**Hand-over note: robot arm that lays liquid gaskets**

I visited a firm that supplies sealing stations to makers of assembly lines, who build them into their own machines. It wants one supplier for a six-axis robot arm with a complete dispensing system: the head on the wrist, the feed line, and a wheeled pump that empties pails. Operators now lay the beads by hand, and the joints leak.

- **Volume and price:** 100 systems a year. A middle-priced product; buyers compare quotes, but a stopped line costs them more.
- **Arm:** 5 kg payload, 1,411 mm reach to the wrist centre, path repeatable within 0.1 mm. At most 140 kg, for the hoists on site.
- **Given interfaces:** floor anchors M12 on a 254 mm square; tool flange to ISO 9409-1-40-4-M6. The customer supplies the control cabinet with its drives, on 400 V three-phase.
- **Work:** one-part silicone paste that cures in damp air. Beads 2 to 3 mm thick at up to 200 mm/s, along the rims of flanges of about 500 x 250 mm. Bead volume within 5 %.
- **Pails:** 280 mm inside, 282 mm outside, up to 250 mm tall, usually holding 5 litres.
- **Feed:** at least 160 bar at the pump's outlet from 6 bar shop air. The mains can rise to 7 bar.
- **Pump's room:** 700 x 500 mm of floor, leaving out the hose, and 1,350 mm of height with the pail being changed.
- **Surroundings:** indoor production with dust and splashes; IP54 for the arm.
- **Safety:** at an emergency stop, or when power or mains air fails, nothing may sink and the paste must stop.
- **Service:** line fitters must be able to change a wrist motor or a pail without special equipment.

We would build it as any maker of industrial machinery does: our own machining, fabrication and assembly, with outside foundries, moulders, forges, sheet-metal and plastics shops, platers, electronics houses and the usual drive and pneumatics catalogues.

---

Two loads rule this job: the arm held straight out with 5 kg on it, and paste at the pressure that 7 bar air can make. I start with the arm.

**Reach, and what it costs in torque**

I put the shoulder 180 mm out from the vertical axis, make the link 600 mm and the forearm 620 mm with a 120 mm offset at the elbow. That gives 180 + 600 + √(620² + 120²) = 1,411 mm.

With estimated masses of 15 kg for the link, 26 kg for the arm housing with its motors and 7 kg for the wrist, the shoulder carries (15 × 0.3 + 26 × 0.6 + 7 × 1.2 + 5 × 1.42) × 9.81 = 349 N m. The A2 drive is rated at 550 N m, so I leave out a counterbalance. Its 9 N m brake holds 9 × 119 = 1,071 N m through the gear. The elbow needs (7 × 0.6 + 5 × 0.82) × 9.81 = 81 N m against 225; the housing nearly balances about that axis. A1 has no weight to lift, only inertia to turn, and gets the same motor and reducer as A2.

Planetary gearboxes would be cheaper for these three axes, but one arc minute at 1,411 mm is already 0.41 mm. I buy cycloidal reducers with their own main bearings, 119:1 at A1 and A2 and 89:1 at A3.

**Keeping the wrist slim**

The A5 and A6 motors could sit at the wrist. They weigh 4.3 kg together, and moving them forward by about 0.8 m adds 4.3 × 9.81 × 0.8 = 34 N m at the elbow, besides bulk next to the workpiece. I set all three wrist motors behind the elbow and drive through two tubes and a shaft, one inside the other. The price is belts, bevel gears and coupled motion, which the controller must correct.

The A6 shaft is 8 mm thick and turns at 721 × 50 / 6 = 6,000 rpm. Between end bushes 510 mm apart it would whirl at about 3,700 rpm, so a third bush sits near the middle and halves the span. The shaft is hardened, ground bar, since the bushes and a seal run on its skin.

Strain wave units finish the three axes. With 5 kg hung 200 mm from the wrist centre, the load alone puts 9.8 N m on A5, which is rated at 22; A4 has 34. A6 is rated at 7 N m, so a 5 kg load may sit 7 / (5 × 9.81) = 0.14 m off its axis.

**One link, and the cables inside it**

The wrist motors swing down beside the link when the elbow straightens past the line. A link on each side would box them in, so I use one. Its inner face lies 134 mm from the middle and the A4 motor reaches 128 mm, which leaves 6 mm. The link gets its depth by bowing outward. It is hollow with 10 mm walls; near the upper port it is about 118 × 100 mm, a section modulus near 125 cm³, so A2's peak of 1,400 N m gives about 11 MPa in bending. Stiffness matters here, not strength.

The harness runs through that hollow and lies in the open only in its loops at the shoulder and elbow and in the leads from there to the motors and earth screws. Its two 56 mm ports pass the 36 mm splitter and are then shut by split collars. At A1 the cables lie in a rotary chain inside the drum. A resolver board sits in a cast box by the foot.

At 100 a year, die casting tools would not pay, and milling these hollow shapes from solid would waste most of the block. The column, link, arm housing, fork and drum are sand cast in aluminium A356, heat treated to T6, then machined at their seats. The stop lugs cast on the column, link and arm housing get 1.5° of draft, and the column's skirt thickens from 9 mm at its edge toward the deck that feeds it. The base frame is grey iron: its weight sits on the floor, and it takes the anchors. The wrist's housing, body and nose are turned or milled from 6061. Cable clamps and cheek covers are sintered PA12, which needs no mould.

**Metering at the needle**

A valve opened for a set time would let the bead follow every change in pressure and thickness of the paste. I use a gear meter, and put it on the wrist; at the pump, the hose would swell between meter and needle. The head weighs about 3 kg, which the payload allows.

Gears of module 0.8 with 17 teeth, 10 mm wide, pass 2π × 0.8² × 17 × 10 = 684 mm³ a turn. A 3 mm bead at 200 mm/s takes 1.41 cm³/s, or 124 rpm; the motor gives 200. If all 210 bar stood across the gears, they would ask 684 × 21 / 2π = 2.3 N m, and the motor has 3. A bypass opens when the outlet stands 15 bar above the inlet. The gears are 420 stainless, whose hardening must still be specified, and run in carbide bushes.

The needle valve must shut without air. With the bypass's 15 bar on top, 225 bar on its 4 mm rod pushes with 283 N, and the spring holds 330 N. Opening takes 455 N; 6 bar under the 36 mm piston gives 600 N. Paste that passes the rod seal leaves by a weep hole before it reaches the air seal.

**Getting stiff paste out of a pail**

An air piston of 112 mm drives a pump with 330 mm² of working area, 30:1. At 6 bar that is about 177 bar on the weaker stroke before friction, and at 7 bar about 210. One 40 mm stroke gives 13 cm³, so the pump moves slowly.

At 210 bar I check the outlet body's lower lip, 43 mm inside and 55 mm outside: 21 × (27.5² + 21.5²) / (27.5² − 21.5²) = 87 MPa, which stainless 303 carries, as it yields at about 190. Three tie rods hang the pump under its motor, but by their places two take the pull: 6,900 / 2 / 30.2 mm² = 114 MPa at the 6.2 mm undercut.

The follower is pressed down by air cylinders. One post would be cheaper. At 6 bar the ram pushes with 5,200 N, and even 190 mm to one side, close against the pail, that bends a 32 mm rod to about 307 MPa, around the yield of C45. With two posts the push is central. The crossbar is 15 mm S355; at 7 bar each rod pulls on it with 3,035 N, which gives 3,035 × (226 − 44.5) / (90 × 15² / 6) = 163 MPa beside its centre bore. Even so the follower puts only 5,200 / 61,600 mm² = 0.84 bar on the paste, so a shovel hung below the pump's piston lifts each charge to the foot valve.

The posts stand 363 mm apart inside, which passes the 282 mm pail. The ram's 409 mm stroke lifts the follower 162 mm above a 250 mm rim. Plate, gussets and posts are S235, laser cut or turned and welded; the post bores are honed after welding. The control housing is bent 2 mm sheet.

**Building and servicing it**

The base, drum and column are joined on trestles, because the last A1 screws enter from below. The harness's lower end is laid in its chain as the column goes on. Link and elbow follow, and the upper end is then drawn through the link. The wrist's input stage is built on the bench and slid in from behind. Three plugged holes, one for each wrist motor, let a hex key free the motor's shaft. A 6 mm pin finds a known angle of A1 to A3, and a blade in notches the zero of A4 to A6.

**Check against the brief**

- Reach 1,411 mm: met. Payload 5 kg: met on static torque at every axis, if the load's centre lies within 200 mm of the wrist centre and 140 mm of A6's axis.
- Arm mass: not shown yet. The estimate is 127 kg of the 140 allowed; the first arm must be weighed, and the iron base frame lightened if it is over.
- Anchors and tool flange: met; 14 mm holes on the 254 mm square, flange to the standard.
- Supply: met; 400 V motors with sockets at the foot for the customer's cabinet, which must also give 24 V for brakes, resolver board, tool and dump valve.
- Repeatability 0.1 mm and volume within 5 %: to be tested. At full reach 0.1 mm is 0.24 arc minutes at A1, so the reducers' lost motion must be specified first.
- Flange of 500 x 250 mm: met for one that lies about 900 mm in front of the arm, with the needle upright and its heading kept. A path of 520 x 280 mm there puts the wrist centre 616 to 927 mm from A1's axis, and A3 at 150° at most, of 158°.
- Bead speed: the meter has the capacity; the loss in hose and needle is to be tested with the real paste.
- 160 bar from 6 bar: 177 calculated, which leaves about 560 N for friction, to be tested. If the seals take more, the air piston must grow.
- Pails: met; a 286 mm wiper in the 280 mm bore, 363 mm between the posts and 162 mm over the rim. On a much taller pail the hose would foul the rim.
- Pump's room: met, about 606 x 394 mm and 1.2 m raised.
- IP54: to be tested; foam gaskets and lip seals are there for it. The pump's housing is vented and does not claim it.
- Stop: every axis has a brake, the valve springs shut (at 225 bar 330 − 283 = 47 N remain against the friction of its seals, to be tested; if it sticks, it needs a stronger spring, for which the piston has 600 − 455 = 145 N left), a dump valve vents the air and a check valve holds the ram. That covers lost power and mains air; at an emergency stop the customer's cabinet must cut the same supplies. How far the trapped air lets the ram settle is to be tested. The check valve rides on the crossbar, so a burst tube between it and the posts would still let the ram sink: there the need is missed. Before release, pilot-operated check valves with throttles, screwed straight into the posts' four ports, must take its place, because a sinking or unthrottled ram can crush a hand. Each is opened by the air for the other end of its post, so the way of four pilot tubes past the frame and the moving head's loops has to be worked out, and the throttles' setting tried. The model doesn't have these valves yet. Paste may stay under pressure, so fitters must bleed it first.
- Service: met for the wrist motors and the pail, with hand tools. The wrist must be propped first, since a motor takes its axis's brake with it.
- Curing in damp air: open. A hose with a moisture barrier and a cap for the idle needle must still be specified.
- Life: not shown; it has to be worked out for the reducers, and tested with paste for meter and packings.
- Price: not costed.

Two more compromises remain. The hose lets A4 and A6 turn only about half a turn each way, although the bare arm allows 350°. And if A1 overruns at full speed, I estimate 37 kN on its stop, 24 mm below the root of the column's cast finger. A root of 26 × 30 mm would see 37,000 × 24 / (26 × 30² / 6) = 228 MPa, and the casting yields at about 165. So the root is 34 × 40 mm, which brings it to 37,000 × 24 / (34 × 40² / 6) = 98 MPa, and the block that it hangs from is 92 mm wide against the twist. The buffer is spent all the same and must be renewed. As the 37 kN is an estimate, the column must then also be checked for cracks: one that is missed could let the arm through at the next overrun and injure someone. Before release the force must be measured on the first arm, and the finger thickened if it is higher.

design.py (build123d, millimetres) builds the pieces and their assembly, and ends with product, the parts list, where each made piece names the folder of its shop programs. Its other words: bodies: what moves as one, the first standing still; joins: how the copies of a body hold; joints: a tree, each at 0 in the pose drawn; stops: copies that meet at the end of a range; couples: gears, screws, belts and cables; followers: pushed along until they touch; springs: their two ends; cables: drawn only; order: each copy with the way it comes from, and how far; show: about six seconds of the product at work; stands: false if it is held, hung or bolted down; mounted: what a wall, door or bench holds; yearly: how many are made in a year; spec: the ratings, loads, sizes and flows of such a product; drives: what moves each axis; tools: tool points with their payload; tolerances: datums, sizes and fits that matter, by piece. Part 1 of 7:

FILE: design.py
"""Six-axis arm of 5 kg and 1,411 mm, with a gasket dispensing system: needle valve, gear meter, hose and twin-post ram pump."""

import math
from bisect import bisect
from functools import cache, wraps
from itertools import accumulate
from typing import NamedTuple

from build123d import *


X, Y, Z, MX, MY, MZ = (1, 0, 0), (0, 1, 0), (0, 0, 1), (-1, 0, 0), (0, -1, 0), (0, 0, -1)
HERE, FLIP = Location(), Rot(180, 0, 0)
CUT, KEEP = Mode.SUBTRACT, Mode.INTERSECT
ABOVE, BELOW = (Align.CENTER, Align.CENTER, Align.MIN), (Align.CENTER, Align.CENTER, Align.MAX)


def at(origin, z=Z, x=None):
    """A frame from its origin and axes."""
    return Location(Plane(origin, x_dir=x, z_dir=z))


def circle(d, count, z=0, start=0, face=HERE):
    """Places on a bolt circle."""
    return [Rot(0, 0, start + 360 * k / count) * Pos(d / 2, 0, z) * face for k in range(count)]


def grid(xs, ys, z=0, face=HERE):
    return [Pos(x, y, z) * face for x in xs for y in ys]


def both(size):
    return (-size, size)


class Bolts(NamedTuple):
    """A set of screws: where the heads bear (z points away from the work), thread, length and clamped length."""

    places: list
    d: float
    length: float
    grip: float
    kind: str = "ISO4762"

    def on(self, *frames):
        return self._replace(places=[frame * place for frame in frames for place in self.places])


class Motor(NamedTuple):
    """A servo motor: flange face at z = 0, shaft along +z, sockets toward +y."""

    name: str
    width: float
    length: float
    pilot: float
    bolt_circle: float
    screw: float
    shaft: float
    shaft_length: float
    bore: float
    grams: float

    @property
    def bolts(self):
        return Bolts(circle(self.bolt_circle, 4, -MOTOR_FLANGE, 45, FLIP), self.screw, 20, MOTOR_FLANGE)

    @property
    def sockets(self):
        """Power with brake, and resolver."""
        return [at((0, self.width / 2 + 8, share * -self.length), Y) for share in (0.7, 0.88)]


class Cyclo(NamedTuple):
    """A cycloidal reducer: its case seats at z = 0, the motor lies below and the output above."""

    name: str
    motor: Motor
    ratio: int
    pilot: float
    flange: float
    flange_top: float
    output: float
    length: float
    case_bolts: Bolts
    output_bolts: Bolts
    grams: float


class Wave(NamedTuple):
    """A strain wave unit: the back of its flange at z = 0, output above."""

    name: str
    ratio: int
    flange: float
    body: float
    output: float
    behind: float
    length: float
    case_bolts: Bolts
    output_bolts: Bolts
    grams: float


# ---------------------------------------------------------------- sizes: standards
PITCH = {3: 0.5, 4: 0.7, 5: 0.8, 6: 1, 8: 1.25, 10: 1.5, 12: 1.75}
CAP_HEAD = {3: (5.5, 2.5), 4: (7, 3), 5: (8.5, 4), 6: (10, 5), 8: (13, 6), 10: (16, 8), 12: (18, 10)}  # ISO 4762: head, key
CLEARANCE = {3: 3.4, 4: 4.5, 5: 5.5, 6: 6.6, 8: 9, 10: 11, 12: 13.5}  # ISO 273, medium
BEARINGS = {"626": (6, 19, 6), "688": (8, 16, 5), "608": (8, 22, 7), "6801": (12, 21, 5), "6901": (12, 24, 6),
            "6802": (15, 24, 5), "6804": (20, 32, 7), "6805": (25, 37, 7)}  # those outside the oil rooms are sealed and greased for life
KEY, KEY_LENGTH, KEY_SINK = 2, 8, 1.2  # DIN 6885 A 2 x 2 x 8, and its depth in the shaft
G18, G14 = (9.73, 0.907), (13.16, 1.337)  # ISO 228 pipe threads G1/8 and G1/4: diameter, pitch
G14_STUD = 12  # ISO 1179-2; all port fittings carry their own seal
FINE = 1.5  # pitch of the large metric threads
DRAFT = 1.5
LEAN = math.tan(math.radians(DRAFT))
PLAY = 0.06  # comes off every spigot
TIGHT = 0.006  # interference of a bearing ring: k5 and M7
FLAT = 0.5  # depth of a driving flat
ROD_UNDERSIZE = 0.06  # the air rod and the ram rods are ground this far under, and are f7 once chromed
RING_LEAD, RING_LEAD_ANGLE = 0.3, 60  # cone that leads an O-ring into its counterbore: width a side, included angle
ZERO_PIN = 6  # gauge pin that finds a known angle of A1, A2 or A3; at A4, A5 and A6 a blade drops into two notches

# ---------------------------------------------------------------- sizes: axes and pose
SHOULDER_HEIGHT, SHOULDER_OUT, LINK_LENGTH, ELBOW_OFFSET, FOREARM, HAND = 400, 180, 600, 120, 620, 115
POSE = {"A1": 6, "A2": -120, "A3": 148.5, "A4": 0, "A5": -28.5, "A6": 0}
RANGE = {"A1": (-155, 155), "A2": (-180, 65), "A3": (-15, 158), "A4": (-350, 350), "A5": (-130, 130), "A6": (-350, 350)}
SPEED = {"A1": 154, "A2": 154, "A3": 228, "A4": 343, "A5": 384, "A6": 721}
MASTERED = {"A2": -150, "A3": 45}  # where their gauge pins go in; the other axes are mastered at 0
COLUMN = Rot(0, 0, -90 - POSE["A1"])
LINK = COLUMN * Pos(SHOULDER_OUT, 0, SHOULDER_HEIGHT) * Rot(0, POSE["A2"], 0)
ARM = LINK * Pos(LINK_LENGTH, 0, 0) * Rot(0, POSE["A3"], 0) * Pos(0, 0, ELBOW_OFFSET)
FORK = ARM * Pos(FOREARM, 0, 0)
WRIST = FORK * Rot(0, POSE["A5"], 0)

# ---------------------------------------------------------------- sizes: drives
MOTOR_FLANGE, GEAR_WEB, WAVE_FLANGE = 10, 20, 8
MAIN_MOTOR = Motor("AC servo motor 400 V 1.9 kW 6 N m, with 24 V brake 9 N m, resolver and thermal protector", 122, 201, 110, 140, 8, 19, 40, 108, 7600)
ELBOW_MOTOR = Motor("AC servo motor 400 V 1 kW 3.2 N m, with 24 V brake 4.5 N m, resolver and thermal protector", 88, 209, 80, 100, 6, 14, 36, 76, 4400)
ROLL_MOTOR = Motor("AC servo motor 400 V 0.5 kW 1.1 N m, with 24 V brake 2 N m, resolver and thermal protector", 70, 184, 50, 75, 5, 11, 23, 54, 2300)
BEND_MOTOR = Motor("AC servo motor 400 V 0.4 kW 0.9 N m, with 24 V brake 2 N m, resolver and thermal protector", 70, 162, 50, 75, 5, 11, 23, 54, 2000)
MAIN_GEAR = Cyclo("cycloidal reducer 119:1, 600 N m, with main bearings", MAIN_MOTOR, 119, 160, 196, 54, 126, 80,
                  Bolts(circle(176, 12, 45, 15), 8, 60, 45), Bolts(circle(96, 8, 100, 22.5), 12, 40, 20), 10500)
ELBOW_GEAR = Cyclo("cycloidal reducer 89:1, 245 N m, with main bearings", ELBOW_MOTOR, 89, 112, 138, 30, 86, 66,
                   Bolts(circle(125, 12, 30, 15), 6, 40, 30), Bolts(circle(66, 8, 80, 22.5), 8, 30, 14), 4300)
ECCENTRIC, RING_PIN, DISC, DISC_LEVELS, DRIVE_PINS = 0.4, 3, 11, (2, 15), 8
A4_WAVE = Wave("strain wave reducer size 20, 80:1, hollow shaft, with crossed roller bearing", 80, 93, 72, 58, 3, 40,
               Bolts(circle(82, 6, WAVE_FLANGE), 5, 20, WAVE_FLANGE), Bolts(circle(50, 6, 45), 4, 12, 5), 1200)
A5_WAVE = Wave("strain wave reducer size 17, 80:1, input shaft, with crossed roller bearing", 80, 79, 63, 48, 6.5, 30.5,
               Bolts(circle(71, 6, 0, 30, FLIP), 4, 16, WAVE_FLANGE), Bolts(circle(27, 6, 36.5, 150)[:5], 5, 12, 6), 680)  # the A6 gear takes the sixth screw's place
A6_WAVE = Wave("strain wave reducer size 14, 50:1, high torque, input shaft, with crossed roller bearing", 50, 73, 54, 40, 3, 34,
               Bolts(circle(65, 6, 20), 4, 50, 41), Bolts(circle(17, 6, 39), 4, 12, 5), 520)
A1_SEAT, A2_SEAT, A3_SEAT = 252, -35, -66
A1_GEAR = at((0, 0, A1_SEAT), MZ, MY)  # on the column
A2_GEAR = at((SHOULDER_OUT, A2_SEAT, SHOULDER_HEIGHT), MY, Z)  # on the column
A3_GEAR = at((0, A3_SEAT, -ELBOW_OFFSET), MY, Z)  # on the arm housing
A1_OUTPUT = at((0, 0, A1_SEAT), MZ, MX)  # on the base
A2_OUTPUT = at((0, A2_SEAT, 0), MY, Z)  # on the link arm
A3_OUTPUT = at((LINK_LENGTH, A3_SEAT, 0), MY, Z)  # on the link arm
REGISTER = 4  # depth of the recess that centres an output

# ---------------------------------------------------------------- sizes: base
FOOT, FOOT_HEIGHT, FOOT_CORNER, ANCHOR_SQUARE, ANCHOR_HOLE = 316, 20, 66, 254, 14
ANCHORS = grid(both(ANCHOR_SQUARE / 2), both(ANCHOR_SQUARE / 2), 0, FLIP)
RELIEF, RELIEF_DEPTH = 184, 2  # under the foot, between its four pads
PEDESTAL, PEDESTAL_WALL = 152, 8
PEDESTAL_TOP = A1_SEAT - MAIN_GEAR.length + REGISTER
DRUM, DRUM_BAND, BAND_FOOT, DRUM_TOP = 324, 330, 192, 217
DRUM_BORE, DRUM_LIP, DRUM_FLOOR, DRUM_FLAT = 312, 256, 32, 152
DRUM_BOLTS = Bolts(circle(278, 6, DRUM_FLOOR), 10, 30, DRUM_FLOOR - FOOT_HEIGHT)
DRUM_PAD = DRUM_FLAT - 18
DRUM_DOWELS, SHEAR_PIN, SHEAR_SEAT, A1_ZERO = circle(278, 2, FOOT_HEIGHT, 30), 12, 13, 145
INLET, INLET_D = at((0, DRUM_FLAT, 90), Y, X), 80  # the harness's way into the drum
INLET_WAYS = [Pos(4, 10), Pos(-12, -6)]
HOOD_WIDTH, HOOD_WALL = 150, 7
HOOD_SIDE = [(DRUM_FLAT, 22), (200, 22), (215, 6), (330, 6), (352, 44), (274, 211.5), (256, 211.5), (214, 166), (DRUM_FLAT, 166)]
HOOD_ROOM = [(163, 48), (177, 33), (205, 33), (220, 17), (312, 17), (340, 44), (277, 179), (246, 184), (219, 155), (177, 155), (163, 140)]
HOOD_BOLTS = Bolts([at((x, DRUM_PAD, z), MY) for x in both(38) for z in (55, 130)], 6, 30, DRUM_FLAT - DRUM_PAD)
HOOD_COVER_BOLTS = Bolts([at((HOOD_WIDTH / 2 + 2, y, z), X) for y, z in (
    (162, 34), (156.5, 94), (162, 154), (212, 161.5), (264, 198), (320, 102), (325, 17), (240, 10.5))], 4, 12, 2)
GASKET_SHEET, REBATE, REBATE_DEPTH = 3, 3, 2  # closed-cell foam in a rebate round each electrical room; the lid lands on the metal outside it
HOOD_RIM = Location(Plane.YZ.offset(HOOD_WIDTH / 2))
HOOD_BACK = at((0, 314.5, 124.5), (0, 161, 75), X)  # middle of the sloping wall
POWER_INLET, DATA_INLET = HOOD_BACK * Pos(0, 30, -4), HOOD_BACK * Pos(20, -28, -4)
POWER_FLANGE, POWER_WINDOW = (113, 43), (82, 35)  # EN 175301-801 bulkhead housing, size 16 B
POWER_BOLTS = Bolts(grid(both(51.5), both(16), 4), 4, 10, 4)
HOOD_EARTH, LUG_BARREL = at((HOOD_WALL + 2 - HOOD_WIDTH / 2, 286, 126), X, (0, -1, 2)), at((17, 0, 1.6), X)
EARTH_BOLT = Bolts([HERE], 5, 8, 2)
A1_STOP, A1_STOP_HEIGHT = at((0, DRUM_FLAT, 188), Y, X), 40  # the outstretched arm at full speed brings 37 kN onto it
A1_STOP_BOLTS = Bolts(grid(both(12), both(9.5), 28), 10, 45, 28).on(A1_STOP)
BOX_WIDTH, BOX_HEIGHT, BOX_DEPTH, BOX_BAY, BOX_TILT, BOX_WALL, BOX_LID = 80, 140, 76, 112, 29, 5, 5
BOX_FOOT, BOX_CORNER, BOX_DRAFT = 8, 10, 1.2  # the wall that is screwed on, and the corners that take the lid's screws
BOX = Pos(-(HOOD_WIDTH + BOX_WIDTH) / 2, 252, 72) * Rot(90 + BOX_TILT, 0, 0)
LID_BOLTS = Bolts(grid(both(BOX_WIDTH / 2 - 5.5), both(BOX_HEIGHT / 2 - 5.5), -3), 3, 10, BOX_LID - 3)
BOX_BOLTS = Bolts([at((BOX_WIDTH / 2 + HOOD_WALL, y, -20), X) for y in (-32, 44)], 5, 14, HOOD_WALL)
BOX_DUCT, DUCT_D = at((BOX_WIDTH / 2, 4, -30), X, Z), 32
BAY_CORNER = (8, -12)
BOX_VENTS = [Pos(x, -44, -BOX_DEPTH) * FLIP for x in both(21)]
BOARD_SIZE, BOARD_CORNER, BOARD_PLACE = (62, 112, 1.6), 2, Pos(-1.5, 0, -64)
RESOLVER_PLUGS, DATA_PLUG = [(17, 40 - 11 * k) for k in range(6)], (17, -41)
BOARD_BOLTS = Bolts(grid(both(26), both(51), BOARD_SIZE[2]), 3, 8, BOARD_SIZE[2])

# ---------------------------------------------------------------- sizes: the harness's guides
GLIDE_RING, SADDLE, CLAMP_LENGTH, BITE = 6, 12, 30, 0.4  # a clamp's bores are BITE smaller than its cables
CHAIN_R, CHAIN_SIDES, CHAIN_HEIGHT, CHAIN_LEVELS = 110, (-22, 16), 22, (FOOT_HEIGHT + GLIDE_RING + SADDLE, 184)
BASE_TRUNKS, LINK_TRUNKS = ((16, -12), (10, 9)), ((12, 6), (8, -7))  # power and resolvers: diameter, place across the clamp
ANCHOR_ANGLE, HANGER_ANGLE, HANGER_SEAT = 165, 270, 257
CHAIN_ANCHOR = Rot(0, 0, ANCHOR_ANGLE) * Pos(CHAIN_R, 0, CHAIN_LEVELS[0])
CHAIN_HANGER = Rot(0, 0, HANGER_ANGLE) * Pos(CHAIN_R, 0, CHAIN_LEVELS[1]) * FLIP  # on the column
CHAIN_SCREWS = grid([0], both(8), SADDLE + 2)
ANCHOR_BOLTS, HANGER_BOLTS = Bolts(CHAIN_SCREWS, 5, 45, 2 * SADDLE + 2 + GLIDE_RING), Bolts(CHAIN_SCREWS, 5, 100, HANGER_SEAT - CHAIN_LEVELS[1] + SADDLE + 2)

# ---------------------------------------------------------------- sizes: column and link arm
RIM_FOOT, RIM_TOP, RIM_R, DECK = 220, 262, 167, 274
SKIRT_EDGE = 9  # the skirt thickens from its edge up to the deck that feeds it
RING_R, RING_END, MOTOR_WELL = 106, 47, 88
NECK = [(256, 80, 76, 104), (272, 98, 58, 74), (288, 114, 52, 46), (312, 124, 58, 37), (345, 122, 54, 35), (390, 108, 32, 30)]  # z, middle x, half x, half y
OUTLET, OUTLET_TOP = (-86, -86), 287
GLAND_PLUG, GLAND_HEAD, SPLITTER_D, SPLITTER_HEIGHT = 10, 6, 36, 20
NECK_CORE = [(250, 125, 19, 34), (272, 122, 20, 30), (290, 118, 26, 24), (305, 112, 26, 20), (325, 96, 16, 16)]
BUFFER_D, BUFFER_LENGTH = 20, 23
A1_FINGER = 20  # half the width of the finger that carries them; 37 kN bends its root to 98 MPa, and the casting yields at 165
A1_BUFFERS = [at((184, A1_FINGER * side, 187), (0, side, 0)) for side in both(1)]
LINK_INNER, LINK_PARTING, LINK_CROWN, LINK_WALL = -134, -154, -247, 10  # the inner face clears the A4 motor by 6
LINK_BOW = [(-100, -159), (0, -190), (150, -231), (300, LINK_CROWN), (450, -231), (LINK_LENGTH, -188), (700, -155)]  # along, outer face
LINK_HALF = [(0, 85), (120, 79), (280, 65), (420, 59), (520, 62), (LINK_LENGTH, 67)]  # along, half width
LINK_EASE = [1, 5, 10, 13, 10, 2]  # how much narrower the inner face is
FLUTE_R, FLUTE_FLOOR = 30, -224
DISH_FLOOR, CAP = -157, 3
DISHES = [(0, 138, 122), (LINK_LENGTH, 108, 92)]  # along, dish, screw well
LINK_PORTS, PORT_D = (190, 420), 56  # core openings, which pass the harness with its splitter and plugs
PORT_CLAMPS = [at((x, LINK_INNER, 0), Y, Z) * Rot(0, 0, angle) for x, angle in zip(LINK_PORTS, (20, 180))]  # x is the way that the trunks lean
PORT_LEAN, PORT_FLANGE, PORT_TOWER = Rot(0, 20, 0), 3, 20
PORT_BOLTS = Bolts(grid([0], both(34), PORT_FLANGE), 4, 12, PORT_FLANGE, "ISO7380")
PINCH_BOLTS = Bolts([at((x, 9, 12), Y) for x in (-14, 23)], 4.2, 19, 9, "TAPPING")
LINK_EARTH = at((240, LINK_INNER + 2, 0), Y, Z)
LUG_Y, LUG_TOP, A2_LUG, A3_LUG = -112, -100, (137, 62), (500, 14)  # along, half width
A3_STOPS, BUFFER_TILT = (RANGE["A3"][0] - 2, RANGE["A3"][1] + 2), math.tan(math.radians(RANGE["A3"][0] - 2))
A3_REAR_BUFFER = (503, 13)  # along, across; it leans so that it lands square on the motor plate's toe
LINK_BUFFERS = [at((x, LUG_Y, half * side), (tilt, LEAN, side))
                for x, half, side, tilt in ((*A2_LUG, -1, 0), (*A2_LUG, 1, 0), (*A3_LUG, -1, 0), (*A3_REAR_BUFFER, 1, BUFFER_TILT))]
ZERO_HOLES = [at((114, LINK_INNER, 0), Y), at((A3_LUG[0], LUG_TOP, 0), Y)]  # on the link
A2_EAR = Pos(SHOULDER_OUT, 0, SHOULDER_HEIGHT) * Rot(0, MASTERED["A2"], 0) * at((ZERO_HOLES[0].position.X, -30, 0), MY, X)  # on the column
A3_EAR = Pos(0, 0, -ELBOW_OFFSET) * Rot(0, -MASTERED["A3"], 0) * at((A3_LUG[0] - LINK_LENGTH, -95, 0), MY, MX)  # on the arm housing
CLAMP = at((312, LINK_CROWN + 2, 0), MY, X)
CLAMP_BOLTS = Bolts(grid([0], both(44), 8), 6, 16, 8)

# ---------------------------------------------------------------- sizes: forearm
ARM_BACK, ARM_NOSE, ARM_WALL, END_STOCK = -80, 365, 7, 3
ARM_ROWS = [(ARM_BACK - END_STOCK, 139, 54, 4.5), (-35, 131, 54, 4.2), (10, 115, 54, 3.8), (55, 95, 54, 3.2), (100, 76, 53, 2.7), (145, 61, 52, 2.3),
            (190, 52, 50, 2), (235, 51, 51, 2), (280, 57, 57, 2), (325, 64, 64, 2), (ARM_NOSE + END_STOCK, 66, 66, 2)]  # x, half width, half height, fullness
ELBOW_BARREL = [(82, -126), (84, -123), (84, -114), (76, -32), (66, -24), (66, 8)]  # radius, y
ELBOW_WEB = [(-123, 52, -62, 98, -116), (-100, 40, -28, 108, -116), (-55, 100, -20, 92, -124), (-26, 104, -20, 93, -131), (0, 104, -20, 95, -108), (45, 96, -20, 92, -60)]  # y, top corner, bottom corner
ELBOW_RIB = [(84, -16), (84, -100), (103, -100), (122, -16)]  # x, z
ELBOW_STOP = [(-70, 0), (-111, 0), (-111, -12), (-62, -30)]  # pad for the link's front buffer: along the link from the elbow, and behind the buffer's face
PLATE_TOE = [(-30, 20), (-52, 20), (-56, 100), (-56, 124), (-28, 136)]  # for the link's rear buffer
ELBOW_SPLITTER = at((-61, 66, -54), MZ, X)
SPLITTER_BOLT, SPLITTER_PEG = Bolts([Pos(0, 0, SPLITTER_HEIGHT - 5)], 6, 25, SPLITTER_HEIGHT - 5), Pos(11, 0)
ARM_EARTH = at((-70, 26, -58), MZ, MX)
PAD_TOP, PAD_HOLES = 71, grid((-70, 74), both(15), 71)
ALONG = at((0, 0, 0), X, Z)  # turned pieces lie along the forearm
MOTOR_SPACING, PLATE = 93, 12
MOTOR_FACE = ARM_BACK - PLATE
A4_LINE, A5_LINE, A6_LINE = Pos(0, MOTOR_SPACING, 0), Pos(0, -MOTOR_SPACING, 0), HERE
WRIST_MOTORS = [line * Pos(0, 0, MOTOR_FACE) * Rot(0, 0, 90) for line in (A4_LINE, A5_LINE, A6_LINE)]
PLATE_BOLTS = Bolts(grid(both(41), (-80, -46, 46, 80), MOTOR_FACE, FLIP), 5, 20, PLATE)
PLATE_DOWELS = [Pos(42, 20, ARM_BACK), Pos(-42, -10, ARM_BACK)]
MOUTH = (66, 246)  # opening behind the motor plate
COUPLING_AT, COUPLING_D, COUPLING_LENGTH, COUPLING_SCREWS, COUPLING_ASIDE = -83, 25, 28, (7, 21), 8.5
COUPLING_BOLTS = Bolts([at((COUPLING_ASIDE, 3.5, z), Y) for z in COUPLING_SCREWS], 3, 10, 4)
KEY_HOLES = [at((COUPLING_AT + COUPLING_SCREWS[0], y, z), (0, y, z), X) * Pos(0, COUPLING_ASIDE)
             for y, z in ((139, 0), (-139, 0), (0, -54.5))]  # a hex key frees each wrist motor
SHAFT_BACK, A5_PULLEY_AT, BRIDGE_AT, BRIDGE = -68, -32, -14, 10
STEADY_AT = 205  # a third bush keeps the A6 shaft from whirling at 6,000 rpm
POSTS = grid([-7], both(MOTOR_SPACING / 2))
BRIDGE_BOLTS = Bolts([post * Pos(0, 0, BRIDGE_AT + BRIDGE) for post in POSTS], 6, 20, BRIDGE)
POST_BOLTS = Bolts([post * Pos(0, 0, MOTOR_FACE) * FLIP for post in POSTS], 6, 20, PLATE)
A4_BACK, RING_BACK, RING_FRONT, RING_D = 398, 436, 448, 118
NOSE_BORE = 80
NOSE_BOLTS = Bolts(circle(108, 6, ARM_NOSE + 38, 30), 6, 50, 38)
NOSE_DOWEL, FORK_DOWEL = Pos(53, 0, ARM_NOSE), Pos(38, 0, RING_FRONT)

# ---------------------------------------------------------------- sizes: wrist
FORK_BACK, FORK_HALF, FORK_GAP, CHEEK_R, CHEEK_WAIST, COVER_HEIGHT, COVER_WALL = RING_FRONT - FOREARM, 52, 36, 46, 38, 19, 2.5
FORK_BORE, THROAT, THROAT_ANGLE = 41, 41, 50
FORK_BOLTS = Bolts([at((FORK_BACK + 10, y, z), X) for y in both(18) for z in both(44)], 6, 20, 10)
NOTCH, NOTCH_FLOOR, NOTCH_END = 14, 38.5, -116  # room for the fork's screws, open to the front for their driver
A5_APEX, A6_APEX = -135, -90
A5_TUBE, A5_TUBE_BORE = (A5_PULLEY_AT - 18, FOREARM + A5_APEX - 14), 10.2
MITRE_MODULE, MITRE_TEETH, MITRE_FACE, MITRE_BACK, MITRE_SCREW = 1.5, 24, 7, 30, 25
MITRE_TOE, TIP_BEARING_AT, TIP_WALL, CAP_FLOOR = 14.2, 1, 3, -66.5  # from the apex: a gear's front face, and the A6 shaft's bearing
RETAINER_THREAD, RETAINER_NOSE, RETAINER_LENGTH = 20, 14, 22  # M20x1
HALF_TOOTH = Rot(0, 0, 180 / MITRE_TEETH)
A5_CROSS, A6_CROSS, A6_PIVOT = at((A5_APEX, 0, 0), MY, Z), at((A6_APEX, 0, 0), Y, Z), at((0, 0, 0), Y, Z)
CARTRIDGES = [at((A5_APEX, 0, 0), MY, X), at((A6_APEX, 0, 0), Y, X)]
CARTRIDGE, CARTRIDGE_FLANGE = 40, 56
FORK_RING, CARTRIDGE_RING, SHAFT_SEAL, NOSE_SEAL = RING_FRONT + 3.5, 42, 43, 50  # levels of the oil rooms' seals
CARTRIDGE_BOLTS = Bolts(circle(48, 3, FORK_HALF), 3, 10, 4)
A5_UNIT = at((0, -FORK_HALF, 0), Y, Z)
CHEEK_CAP = at((0, FORK_HALF, 0), MY, Z)
COVERS = [at((0, FORK_HALF * side, 0), (0, side, 0), X) for side in both(1)]
COVER_BOLTS = Bolts(grid((-36, -112), both(30), 4), 3, 10, 4)
A5_PADS = [Rot(0, side * (THROAT_ANGLE - 90), 0) * at((-THROAT, 0, side * 66), X) for side in both(1)]
BODY_R, BODY_HALF, BODY_FRONT, NOSE_BACK, A6_BACK, NOSE_D = 42, 33, 47, 42, 68, 74
FORK_OIL, BODY_OIL = at((-106, 0, -CHEEK_WAIST), MZ), at((0, 0, -BODY_R), MZ)  # filling holes: 60 and 30 cm3 of gear oil ISO VG 150, so that every pair dips with the tool down
TRUNNION_BOLTS = Bolts(circle(48, 4, BODY_HALF + 4, 45), 3, 10, 4)
FLANGE_RIM, FLANGE_RECESS, FLANGE_CIRCLE = 50, 25, 40  # ISO 9409-1-40-4-M6
FLANGE_DOWEL = Pos(FLANGE_CIRCLE / 2, 0, HAND)
TOOL_BOLTS = Bolts(circle(FLANGE_CIRCLE, 4, HAND + 3.5, 45), 6, 12, 3.5)
BELT_PITCH, BELT_BACK = 3, 1.2  # HTD 3M
REAR_PULLEY, WRIST_PULLEY = (42, 7, 9), (30, 7, 6)  # teeth, hub length, belt width
PULLEY_SCREW, PULLEY_KEY, INPUT_KEY = 3.75, 5, 11  # levels on a pulley; the one on the A5 unit has no hub
REAR_IDLER, A5_IDLER, A6_IDLER = (MOTOR_SPACING / 2, 19.8), (63, 13), (38, 15.9)  # from a belt's first pulley: along, across
IDLER_THROW = 2  # takes up 0.9 mm of belt each way
REAR_IDLERS = [Pos(REAR_IDLER[1], side * REAR_IDLER[0], BRIDGE_AT) * FLIP * Rot(0, 0, 90) for side in (1, -1)]
WRIST_IDLERS = [cartridge * Pos(*idler, FORK_HALF) for cartridge, idler in zip(CARTRIDGES, (A5_IDLER, A6_IDLER))]
IDLER_FOOT = 7.5
A4_IDLER_BOLT, A5_IDLER_BOLT, WRIST_IDLER_BOLT = [Bolts([Pos(IDLER_THROW, 0, IDLER_FOOT + rise)], 4, length, IDLER_FOOT + rise, kind) for rise, length, kind in (
    (10, 25, "ISO4762"), (10 + BRIDGE_AT - A5_PULLEY_AT, 45, "ISO4762"), (6, 20, "ISO7380"))]

# ---------------------------------------------------------------- sizes: tool
BRACKET = 10
VALVE, METER = Pos(148, -33, -4), Pos(148, 26, -4)  # on the wrist, z up
VALVE_SIDE, VALVE_TOP, VALVE_JOINT, VALVE_FOOT, SEAT_FOOT, VALVE_BORE = 46, 48, -12, -52, -76, 36
VALVE_HALF, METER_HALF, METER_FRONT, METER_TOP, METER_JOINT, METER_FOOT, PORT_LEVEL, PASSAGE = 21, 28, 35, -2, -60, -84, -35, 5
VALVE_ROD, VALVE_SEAT, VALVE_LIFT, VALVE_PISTON = 4, -55, 3, 4
VALVE_SPIGOT, SEAT_SPIGOT, SEAT_INSERT = (20, 1.5), (16, 2), (8, 3)  # diameter, height
VALVE_POCKET, VALVE_SEAL, VALVE_GLAND, VALVE_WEEP = 10, 4, -18.5, -14.5  # diameter and height of the rod seals; levels of the gland's foot and its weep hole
SPIGOT_GAP = 0.25  # each spigot joint bears on one face only: the cylinder on its foot, the seat block round its O-ring
SPRING_D, SPRING_WIRE, SPRING_COILS, SPRING_FREE = 28, 4, 4.5, 44  # 330 N shut and 455 N open; 210 bar on the rod is 265 N, 6 bar under the piston 600 N
NOZZLE_END, NEEDLE_TIP = -97, -161
VALVE_BOLTS = Bolts(grid(both(17), both(16), VALVE_TOP + 4), 4, 75, VALVE_TOP + 4 - VALVE_JOINT)  # they bite 3 mm before the cap meets the spring
SEAT_BOLTS = Bolts(grid(both(9.5), both(9.5), SEAT_FOOT + 4, FLIP), 3, 25, VALVE_FOOT - SEAT_FOOT - 4)
MANIFOLD_BOLTS = Bolts([at((x, -VALVE_HALF, z), MY) for x in both(16) for z in (-43.5, -29.5)], 4, 60, 52)
BRACKET_BOLTS = Bolts([at((HAND + 2, y, -54), MX) for y in (15, 37)], 5, 16, BRACKET - 2)  # below the wrist, where a driver reaches them
BRACKET_DOWELS = [at((HAND + BRACKET, y, z), X) for y, z in ((42, -24), (14, -40))]
METER_MODULE, METER_TEETH, METER_FACE, METER_JOURNAL, METER_BUSH = 0.8, 17, 10, 6, 10
METER_SHOT = 2 * math.pi * METER_MODULE ** 2 * METER_TEETH * METER_FACE  # mm3 a turn
METER_ENDS = (METER_JOINT + 0.05, METER_JOINT + METER_FACE - 0.05)  # the gears' faces
METER_ROOT = 0.5  # radius in which the journals run into those faces
METER_GROOVE, METER_DOWELS, SEAL_WASHER = (30.8, 36.2), [Pos(27, 12), Pos(0, -23)], 4
WEEP_GROOVE, WEEP_WIDTH, WEEP_HOLE = 18, 2.2, 2  # in the seal washer
METER_AXES = grid(both(METER_MODULE * METER_TEETH / 2), [0])  # idler, driver
METER_BOLTS = Bolts(grid(both(14), both(19), METER_FOOT + 7, FLIP), 6, 25, METER_JOINT - METER_FOOT - 7)
METER_MOTOR_BOLTS = Bolts(grid(both(23), both(23), METER_TOP + 64), 4, 70, 64).on(METER_AXES[1])
TRANSMITTER = at((METER_FRONT, -6, -74), X, Z)
TOOL_INLET = at((0, METER_HALF, PORT_LEVEL), Y, Z)
BYPASS = at((-2, METER_HALF, -16), Y)
METER_PLUGS = Bolts([at((METER_FRONT - 4, y, -8), X) for y in both(16)], 4, 8, 0)  # they shut two holes for accessories
SOLENOID, SPARE_PORT = at((-VALVE_SIDE / 2, -8, 0), MX, Z), at((VALVE_SIDE / 2, 0, 0), X)

# ---------------------------------------------------------------- sizes: pump, from the top of its plate
PUMP = Pos(772, 2778, 72)  # on the arm's floor
PUMP_PLATE, PUMP_CORNER = (580, 368, 10), 30
CASTORS = [Pos(x, y, -PUMP_PLATE[2]) * Rot(0, 0, swivel) for x, y, swivel in ((-260, -154, -20), (260, -154, 160), (-260, 154, -20), (260, 154, 160))]
WHEEL_D, WHEEL_AT = 50, at((18, 0, -37), Y, X)
POST_D, POST_BORE, POST_HEIGHT, POST_X = 88.9, 80.9, 480, 226  # tube 88.9 x 4.5; once welded, its bore is honed, phosphated and greased, and its thread chased
RAMS = grid(both(POST_X), [0])
GUSSETS = [Pos(x * POST_X, 0, 0) * Rot(0, 0, math.degrees(math.atan2(2 * y, x))) for x in both(1) for y in both(1)]
BOW_D, BOW_WALL, BOW_LEVEL, BOW_R, BOW_BACK = 48.3, 3.2, 440, 125, 172  # 1 1/2 inch pipe
RAM_ROD, RAM_PISTON, GLAND_FOOT, GLAND_TOP, GLAND_THREAD = 32, (20, 55), 464, 513, 83
GLAND_BORE, RAM_BUSH, RAM_WIPER, GLAND_DUCT = RAM_ROD + 8, 30, 5, 28
RAM_STROKE = GLAND_FOOT - RAM_PISTON[1]
RAM_PORTS = [at((0, POST_D / 2 - 0.5, 13), Y, X), at((0, 45.5, 490), Y, X)]
PAIL_D, PAIL_STOP_R, PAIL_SETTING = 282, 175, (-5, 9)  # outside of the 15 litre pail, which is 280 inside and 250 tall at most; the stops set to feet of 264 to 292
PAIL_STOPS = circle(2 * PAIL_STOP_R, 4, 0, 45)[:2]
PAIL_BOLTS = Bolts(grid((-8, 26), [0], 6), 10, 16, 6)
CASE, CASE_FOOT, CASE_SHEET, CASE_RETURN = (538, 228, 170), 543, 2, 30
CASE_TOP, BAR_FOOT = CASE_FOOT + CASE[2], CASE_FOOT + CASE_SHEET
BAR = (500, 130, 15)
BAR_TOP = BAR_FOOT + BAR[2]
CASE_BOLTS = Bolts(grid(range(-240, 241, 96), [-96], CASE_TOP), 5, 8, CASE_SHEET, "ISO7380")
TRAY_BOLTS = Bolts(grid(both(160), both(45), CASE_FOOT, FLIP), 5, 8, CASE_SHEET, "ISO7380")
RAM_BOLTS = Bolts(grid(both(POST_X), [0], BAR_TOP), 12, 40, BAR[2])
PANEL = at((0, -CASE[1] / 2, CASE_FOOT), MY, X)
LEVER = PANEL * Pos(-148, 104)
GAUGES = [PANEL * Pos(-169, 46), PANEL * Pos(201, 59)]
BUTTONS = [PANEL * Pos(-96, 51), PANEL * Pos(123, 115)]
SELECTORS = [PANEL * Pos(175, 115), PANEL * Pos(150, 55)]
REAR_PANEL = at((0, CASE[1] / 2, CASE_FOOT), Y, MX)
REGULATORS = [REAR_PANEL * Pos(x, 100) for x in (150, -130)]  # ram, pump
AIR_INLET, TOOL_SOCKET, CASE_GROMMET = REAR_PANEL * Pos(-205, 100), REAR_PANEL * Pos(220, 100), REAR_PANEL * Pos(160, 45)
CASE_PORT, CASE_WAYS = 44, [*circle(24, 6, 0, 15), HERE]
CONTROLS = [LEVER, *GAUGES, *BUTTONS, *SELECTORS, *REGULATORS, AIR_INLET, TOOL_SOCKET]
NECK_LENGTH, DUMP_LENGTH = 36, 30
BACK_PORT = Pos(0, 0, -NECK_LENGTH) * FLIP
AIR_BORE, AIR_ROD, ROD_THREAD, STROKE, AIR_HEAD, AIR_SPIGOT, AIR_PISTON = 112, 16, 12, 40, 16, 10, 26
AIR_GUIDE, AIR_BUSH, AIR_WEB, HEAD_PILOT = AIR_ROD + 6, 16, 3, (32, 4)  # the pilot: diameter, height
BARREL_FOOT = BAR_TOP + AIR_HEAD
BARREL_TOP = BARREL_FOOT + 2 * AIR_SPIGOT + AIR_PISTON + STROKE
AIR_PISTON_AT = BARREL_FOOT + AIR_SPIGOT + STROKE / 2
AIR_TOP = BARREL_TOP + AIR_HEAD
AIR_BOLTS = Bolts(circle(134, 4, AIR_TOP, 45), 8, 130, AIR_TOP - BAR_TOP)
AIR_PORTS = [Pos(30, 30, AIR_TOP), Pos(30, 30, BAR_TOP) * FLIP]
AIR_HEADS = [Pos(0, 0, BAR_TOP), at((0, 0, AIR_TOP), MZ, Y)]
PILOT, PILOT_REACH, PILOT_PORT = Pos(-30, 30, 0) * FLIP, 2, at((6, 0, 21), X)  # in each head; the piston presses it over the last 2 mm
RAM_LOCK = Pos(-150, -5, BAR_TOP)
LOCK_BOLTS = Bolts(grid(both(16), [0], 22), 4, 30, 22)
TIE_RODS = circle(89, 4)[:3]
TIE_FLANGE = (366, 378)
AIR_BAR, PASTE_BAR = 7, 210
PUMP_TUBE, PUMP_ROD, PUMP_BORE, PUMP_THREAD, PRIMER = 55, 22, 30, 42, 8
PUMP_AREA = math.pi / 4 * (PUMP_ROD ** 2 - PRIMER ** 2)  # 330 mm2 going down, and the bore less the rod is 327 going up: 30:1, 13 cm3 a stroke
PACKING_D, PACKING_THREAD, PISTON_STEM, PISTON_PACKING, RETAINER_FOOT = PUMP_ROD + 10, 36, PUMP_BORE - 5, (212, 228), 192
PISTON_PORTS, PISTON_PORT = circle(19, 10, 0, 18), 3.5
INTAKE_BORE, SHOVEL_DISC, SHOVEL_HUB, SHOVEL_PLATE = 34, 4, 11, 2
FOLLOWER, FOLLOWER_D, WIPER_D, WIPER_ROOT = (3, 22), 264, 286, 244
FOOT_VALVE, FOOT_SEAT, OUTLET_BODY, PACKING, SCREW_IN = (70, 170), 138, (290, 388), (352, 372), 14
PISTON, CHECK_STEM, CHECK_LIFT, ROD_JOINT, SHOVEL = (198, 235), 14, 4, 457, 36
SHOVEL_TOP = SHOVEL + SHOVEL_DISC + SHOVEL_PLATE + CHECK_LIFT
PUMP_OUTLET, PUMP_BLEED = at((0, 1.5 - PUMP_TUBE / 2, 324), MY, Z), at((1.5 - PUMP_TUBE / 2, 0, 324), MX)
HUB_BLEED, HUB_AIR = at((0, 1.5 - PUMP_TUBE / 2, 38), MY), at((1.5 - PUMP_TUBE / 2, 0, 58), MX)
HUB_PLUG = Rot(0, 0, 180) * HUB_AIR
HOSE_D = 18

# ---------------------------------------------------------------- materials and finishes
# The castings that carry the arm (drum, column, link arm, arm housing, fork) are solution treated, quenched and aged to T6 before they are machined.
CAST, ALU, IRON, STEEL, C45, SHEET, INOX = "aluminium A356", "aluminium 6061-T6", "cast iron", "mild steel S235", "steel C45", "steel DC01", "stainless steel 303"
ORANGE, DARK, BLACK, GREY, WHITE = "#f26f00 paint", "#454545 paint", "#111111 paint", "#8f8f8f paint", "#eceef2 paint"

# ---------------------------------------------------------------- features
PIECES = {}
FEATURES = []


class Feature(NamedTuple):
    """A machined feature, as on a drawing's hole table: it starts at place and runs down that frame's -z."""

    kind: str
    place: Location
    d: float
    depth: float
    pitch: float = 0
    section: Sketch = None


def spot(frame, point=(0, 0, 0)):
    return [round(v, 4) for v in (frame * Pos(*point)).position]


def way(frame, direction=Z):
    return [round(v, 6) for v in (frame * Pos(*direction)).position - frame.position]


def listed(name, build, **entry):
    """Enters a piece in the parts list. Its function then also keeps the table of its holes and threads."""
    PIECES[name] = entry

    @cache
    @wraps(build)
    def make():
        FEATURES.clear()
        part = build()
        make.features = list(FEATURES)
        threads = [{"male": f.kind == "stud", "d": f.d, "pitch": f.pitch, "from": spot(f.place), "to": spot(f.place, (0, 0, -f.depth))}
                   for f in FEATURES if f.pitch]
        if threads:
            entry["threads"] = threads
        return part

    return make


def made(name, material, finish, **more):
    return lambda build: listed(name, build, folder=name.lower().replace(" ", "_"), material=material, finish=finish, **more)


def bought(name, what, finish, **more):
    return lambda build: listed(name, build, bought=what, finish=finish, **more)


def outline(points, radius=0):
    with BuildSketch() as sketch:
        Polygon(*points, align=None)
        if radius:
            fillet(sketch.vertices(), radius)
    return sketch.sketch


def oblong(x0, x1, y0, y1, radius=0):
    return outline([(x0, y0), (x1, y0), (x1, y1), (x0, y1)], radius)


def grown(shape, amount):
    with BuildSketch() as sketch:
        add(shape)
        offset(amount=amount)
    return sketch.sketch


def hexagon(across_flats):
    with BuildSketch() as sketch:
        RegularPolygon(across_flats / 2, 6, major_radius=False)
    return sketch.sketch


def side_plane(y):
    """For sketches in x and z; its normal is -y."""
    return Plane.XZ.offset(-y)


def raise_(sketch, z0, z1, place=HERE, **how):
    extrude(place * Pos(0, 0, z0) * sketch, z1 - z0, **how)


def spin(sketch, place=HERE, mode=Mode.ADD):
    """Revolves a sketch in radius and z."""
    revolve(place * (Plane.XZ * sketch), Axis.Z.located(place), mode=mode)


def stepped(start, outside, inside=(), edge=0.4):
    """Half section of a turned piece. Steps are (diameter, up to z), or (diameter, up to z, diameter there) for a cone; corners are chamfered."""
    def run(steps):
        points, z = [], start
        for d, end, *cone in steps:
            points += [(d / 2, z), ((cone[0] if cone else d) / 2, end)]
            z = end
        return points

    ring = run(outside) + run(inside or [(0, outside[-1][1])])[::-1]
    ring = [Vector(p) for k, p in enumerate(ring) if p != ring[k - 1]]
    points = []
    for before, corner, after in zip(ring[-1:] + ring, ring, ring[1:] + ring[:1]):
        a, b = corner - before, after - corner
        if edge and corner.X and a.normalized().cross(b.normalized()).Z > 0.9 and min(a.length, b.length) > 2.2 * edge:
            points += [corner - a.normalized() * edge, corner + b.normalized() * edge]
        else:
            points.append(corner)
    return outline([(p.X, p.Y) for p in points])


def turn(start, outside, inside=(), edge=0.4, place=HERE, mode=Mode.ADD):
    section = stepped(start, outside, inside, edge)
    spin(section, place, mode)
    FEATURES.append(Feature("turned", place, 0, 0, section=section))


def boss(places, d, height, mode=Mode.ADD):
    with Locations(*places):
        Cylinder(d / 2, abs(height), align=ABOVE if height > 0 else BELOW, mode=mode)


def drill(places, d, depth, kind="drill"):
    """kind: drill, ream, sink (a flat-bottomed counterbore), bore (a bored fit) or seat (the same, chamfered)."""
    boss(places, d, -depth, CUT)
    FEATURES.extend(Feature(kind, place, d, depth) for place in places)


def seat(places, d, depth):
    """A bored fit with its lead-in."""
    drill(places, d, depth, "seat")
    with Locations(*places):
        Cone(d / 2 - 0.1, d / 2 + 0.4, 0.5, align=BELOW, mode=CUT)


def ring_bore(place, d, depth):
    """A counterbore that squeezes an O-ring, with its lead-in."""
    lead = RING_LEAD / math.tan(math.radians(RING_LEAD_ANGLE / 2))
    drill([place], d, depth, "sink")
    with Locations(place):
        Cone(d / 2, d / 2 + RING_LEAD, lead, align=BELOW, mode=CUT)
    FEATURES.append(Feature("lead-in", place, d, lead))


def tap(places, d, depth, pitch=None, through=False):
    pitch = pitch or PITCH[d]
    boss(places, d, -depth, CUT)
    if not through:
        boss(places, round(d - pitch, 1), -depth - 2 * pitch, CUT)
    FEATURES.extend(Feature("tap through" if through else "tap", place, d, depth, pitch) for place in places)


def thread(d, z0, z1, pitch=None, male=True, place=HERE):
    """Marks a diameter that is already there as a thread."""
    FEATURES.append(Feature("stud" if male else "nut", place * Pos(0, 0, z1), d, z1 - z0, pitch or PITCH.get(d, FINE)))


def lifted(places, z):
    return [place * Pos(0, 0, z) for place in places]


def turned_over(places, z=0):
    return [place * Pos(0, 0, z) * FLIP for place in places]


def pass_bolts(bolts, sink=0, start=0, depth=None, from_behind=False):
    """Clearance holes from start under the heads, with counterbores as deep as sink."""
    depth = depth or bolts.grip - start
    if sink:
        drill(lifted(bolts.places, sink), CAP_HEAD[bolts.d][0] + 1, sink, "sink")
    drill(turned_over(bolts.places, -start - depth) if from_behind else lifted(bolts.places, -start), CLEARANCE[round(bolts.d)], depth)


def take_bolts(bolts, through=0):
    """Tapped holes for a set of screws: blind, or through a wall of that thickness."""
    tap(lifted(bolts.places, -bolts.grip), bolts.d, through or bolts.length - bolts.grip + 2 * PITCH[bolts.d], through=bool(through))


def flats(d, levels, length=8, depth=FLAT, side=HERE):
    """Flats on a shaft's +x side."""
    for z in levels:
        raise_(oblong(d / 2 - depth, d, -d, d), z - length / 2, z + length / 2, side, mode=CUT)
        FEATURES.append(Feature("flat", side * at((d / 2, 0, z), X, Z), length, depth))


def spanner_flats(d, across, z):
    for side in circle(0, 2):
        flats(d, [z], 9, (d - across) / 2, side)


def slot(place, depth, length=KEY_LENGTH):
    """A round-ended slot as wide as a key, along the place's x."""
    with BuildSketch() as sketch:
        SlotOverall(length, KEY)
    raise_(sketch.sketch, -depth, 1, place, mode=CUT)
    FEATURES.append(Feature("slot", place, length, depth))


def key_seat(d, z):
    return at((d / 2, 0, z), X, Z)


def keyways(d, levels):
    for z in levels:
        slot(key_seat(d, z), KEY_SINK)


def hub_keyway(bore, z0, z1):
    raise_(oblong(0, bore / 2 + 1, *both(KEY / 2)), z0, z1, mode=CUT)


def pointed(places, d, depth, angle=118):
    """Blind holes with their drill's point."""
    for place in places:
        spin(outline([(0, 0), (0, -depth - d / 2 / math.tan(math.radians(angle / 2))), (d / 2, -depth), (d / 2, 0)]), place, CUT)
        FEATURES.append(Feature("point", place, d, depth))


def pin_hole(d, z, angle=90, pin=6, point=118):
    """A blind hole for a pin spanner; at 90 it lies at the back."""
    pointed([Rot(0, 0, angle) * at((d / 2, 0, z), X)], pin, 4, point)


def dowel_holes(places, depth=9, slip=False):
    drill(places, 6 + 0.02 * slip, depth, "ream")


# ---------------------------------------------------------------- base
@cache
def base_casting(stock=0):
    inside = PEDESTAL - 2 * PEDESTAL_WALL
    ceiling = PEDESTAL_TOP - REGISTER - MAIN_GEAR.output_bolts.grip - 2
    with BuildPart() as part:
        raise_(oblong(*both(FOOT / 2), *both(FOOT / 2), FOOT_CORNER), -END_STOCK, FOOT_HEIGHT, taper=DRAFT)
        turn(FOOT_HEIGHT, [(PEDESTAL + 26, FOOT_HEIGHT + 6, PEDESTAL + 14), (PEDESTAL + 14, PEDESTAL_TOP, PEDESTAL)], edge=0)
        turn(-END_STOCK, [(inside + 16, ceiling - 5, inside + 2), (inside + 2, ceiling, inside - 8)], edge=0, mode=CUT)
        if not stock:
            split(bisect_by=Plane.XY)
    return part.part

@made("Base frame", IRON, ORANGE)
def make_base_frame():
    with BuildPart() as part:
        add(base_casting())
        seat([Pos(0, 0, PEDESTAL_TOP)], MAIN_GEAR.output, REGISTER)
        pass_bolts(MAIN_GEAR.output_bolts.on(A1_OUTPUT), sink=2, from_behind=True)
        drill(ANCHORS, ANCHOR_HOLE, FOOT_HEIGHT)
        for bolts in (DRUM_BOLTS, ANCHOR_BOLTS.on(CHAIN_ANCHOR)):
            tap([Pos(place.position.X, place.position.Y, RELIEF_DEPTH) * FLIP for place in bolts.places], bolts.d, FOOT_HEIGHT - RELIEF_DEPTH, through=True)
        drill(DRUM_DOWELS, SHEAR_PIN - 0.02, SHEAR_SEAT, "ream")
        for place in circle(0, 4)[:2]:
            raise_(oblong(-FOOT, FOOT, *both(RELIEF / 2)), 0, RELIEF_DEPTH, place, mode=CUT)
    return part.part


@cache
def drum_room():
    with BuildPart() as part:
        turn(DRUM_FLOOR, [(DRUM_BORE - 16, DRUM_FLOOR + 4, DRUM_BORE - 8), (DRUM_BORE - 8, DRUM_TOP + 10, DRUM_BORE)], edge=0)
        raise_(oblong(-DRUM, DRUM, DRUM_PAD, DRUM), 0, 2 * DRUM_TOP, mode=CUT)
    return part.part


@made("Base drum", CAST, DARK)
def make_base_drum():
    with BuildPart() as part:
        turn(FOOT_HEIGHT, [(DRUM, BAND_FOOT), (DRUM_BAND, DRUM_TOP)], [(DRUM_LIP, DRUM_TOP)], edge=0)
        add(drum_room(), mode=CUT)
        raise_(oblong(-DRUM, DRUM, DRUM_FLAT, DRUM), 0, DRUM_TOP, mode=CUT)  # seat of the connector housing
        drill([INLET], INLET_D, DRUM_FLAT - DRUM_PAD + 1, "sink")
        pass_bolts(DRUM_BOLTS, from_behind=True)
        drill(turned_over(DRUM_DOWELS[:1]), SHEAR_PIN + 0.03, DRUM_BOLTS.grip, "ream")
        drill(turned_over(DRUM_DOWELS[1:]), SHEAR_PIN + 0.2, DRUM_BOLTS.grip)  # this one clocks the drum
        drill([A1_STOP], SHEAR_PIN - 0.02, SHEAR_SEAT, "ream")
        drill([Pos(0, A1_ZERO, DRUM_TOP)], ZERO_PIN, 8, "ream")
        pass_bolts(HOOD_BOLTS, from_behind=True)
        take_bolts(A1_STOP_BOLTS, through=DRUM_FLAT - DRUM_PAD)
    return part.part


@cache
def hood_casting():
    """With stock on the rim and toward the drum."""
    shape = outline([(y - 5.5 if y == DRUM_FLAT else y, z) for y, z in HOOD_SIDE], 8)
    with BuildPart() as part:
        raise_(shape, HOOD_WIDTH / 2 + END_STOCK, -HOOD_WIDTH / 2, Location(Plane.YZ), taper=1.2)
    return part.part


@cache
def hood_room():
    """Open toward +x."""
    with BuildPart() as part:
        raise_(outline(HOOD_ROOM, 8), HOOD_WIDTH / 2 + END_STOCK, HOOD_WALL - HOOD_WIDTH / 2, Location(Plane.YZ), taper=DRAFT)
        fillet(part.edges().group_by(Axis.X)[0], 3)
    return part.part


@made("Connector housing", CAST, BLACK)
def make_connector_housing():
    with BuildPart() as part:
        add(hood_casting())
        add(hood_room(), mode=CUT)
        raise_(oblong(-HOOD_WIDTH, HOOD_WIDTH / 2, DRUM_FLAT, 2 * DRUM), 0, DRUM, mode=KEEP)
        drill([INLET * FLIP], INLET_D, 16, "sink")
        take_bolts(HOOD_BOLTS, through=16)
        take_bolts(HOOD_COVER_BOLTS)
        pass_bolts(BOX_BOLTS.on(BOX), from_behind=True)
        drill([BOX * BOX_DUCT * FLIP], DUCT_D, HOOD_WALL + 1, "sink")
        raise_(grown(outline(HOOD_ROOM, 8), REBATE), -REBATE_DEPTH, 0, HOOD_RIM, mode=CUT)
        tap(turned_over([HOOD_EARTH], -EARTH_BOLT.grip - HOOD_WALL), EARTH_BOLT.d, HOOD_WALL, through=True)
        drill(lifted([DATA_INLET], 4), 42, 4, "sink")
        tap([DATA_INLET], 25, 12, FINE, through=True)
        raise_(oblong(*both(POWER_FLANGE[0] / 2 + 2), *both(POWER_FLANGE[1] / 2 + 2), 5.5), 0, 5, POWER_INLET, mode=CUT)
        raise_(oblong(*both(POWER_WINDOW[0] / 2), *both(POWER_WINDOW[1] / 2), 5.5), -12, 0, POWER_INLET, mode=CUT)
        take_bolts(POWER_BOLTS.on(POWER_INLET), through=11)
    return part.part


@made("Connector cover", "aluminium 5052-H32", BLACK)
def make_connector_cover():
    """Off, it lets a hand through the housing to the A1 loop in the drum."""
    with BuildPart() as part:
        raise_(outline(HOOD_SIDE, 8), HOOD_WIDTH / 2, HOOD_WIDTH / 2 + HOOD_COVER_BOLTS.grip, Location(Plane.YZ))
        pass_bolts(HOOD_COVER_BOLTS)
    return part.part


def gasket(room, rim):
    """Self-adhesive closed-cell EPDM, drawn free; the lid squeezes it by a third."""
    with BuildPart() as part:
        raise_(grown(room, REBATE - 0.2), -REBATE_DEPTH, GASKET_SHEET - REBATE_DEPTH, rim)
        raise_(grown(room, -1.2), -REBATE_DEPTH, GASKET_SHEET, rim, mode=CUT)
    return part.part


@made("Cover gasket", "foam", "black rubber")
def make_cover_gasket():
    return gasket(outline(HOOD_ROOM, 8), HOOD_RIM)


@made("A1 stop", STEEL, BLACK)
def make_a1_stop():
    """The column's buffers meet its flanks just past the ends of A1. A dowel takes the shear and four screws the tilt."""
    with BuildPart() as part:
        raise_(outline([(-24, DRUM_FLAT), (24, DRUM_FLAT), (38, 196), (-38, 196)], 2), *both(A1_STOP_HEIGHT / 2), Pos(0, 0, A1_STOP.position.Z))
        pass_bolts(A1_STOP_BOLTS, sink=16)
        drill([A1_STOP * FLIP], SHEAR_PIN + 0.03, 16, "ream")
    return part.part


def box_mouth():
    x0, x1, y = BOX_WALL - BOX_WIDTH / 2, BOX_WIDTH / 2 - BOX_FOOT, BOX_HEIGHT / 2 - BOX_WALL
    half = [(x1, y - BOX_CORNER), (x1 - BOX_CORNER, y), (x0 + BOX_CORNER, y), (x0, y - BOX_CORNER)]
    return outline(half + [(u, -v) for u, v in half[::-1]], 4)


@cache
def box_casting():
    """With stock on the rim and on the side that is screwed on."""
    w, h, (x, y) = BOX_WIDTH / 2 + 0.5, BOX_HEIGHT / 2 + 0.5, BAY_CORNER
    with BuildPart() as part:
        raise_(oblong(-w, w + 3, -h, h, 5), END_STOCK - BOX_LID, -BOX_DEPTH, taper=BOX_DRAFT)
        raise_(oblong(2 - w, x, y, h - 2, 4), -BOX_DEPTH, -BOX_BAY, taper=BOX_DRAFT)
        for vent in BOX_VENTS:  # blind gland bosses
            turn(0, [(30, 8, 29.5), (29.5, 14, 20)], edge=0, place=vent)
    return part.part
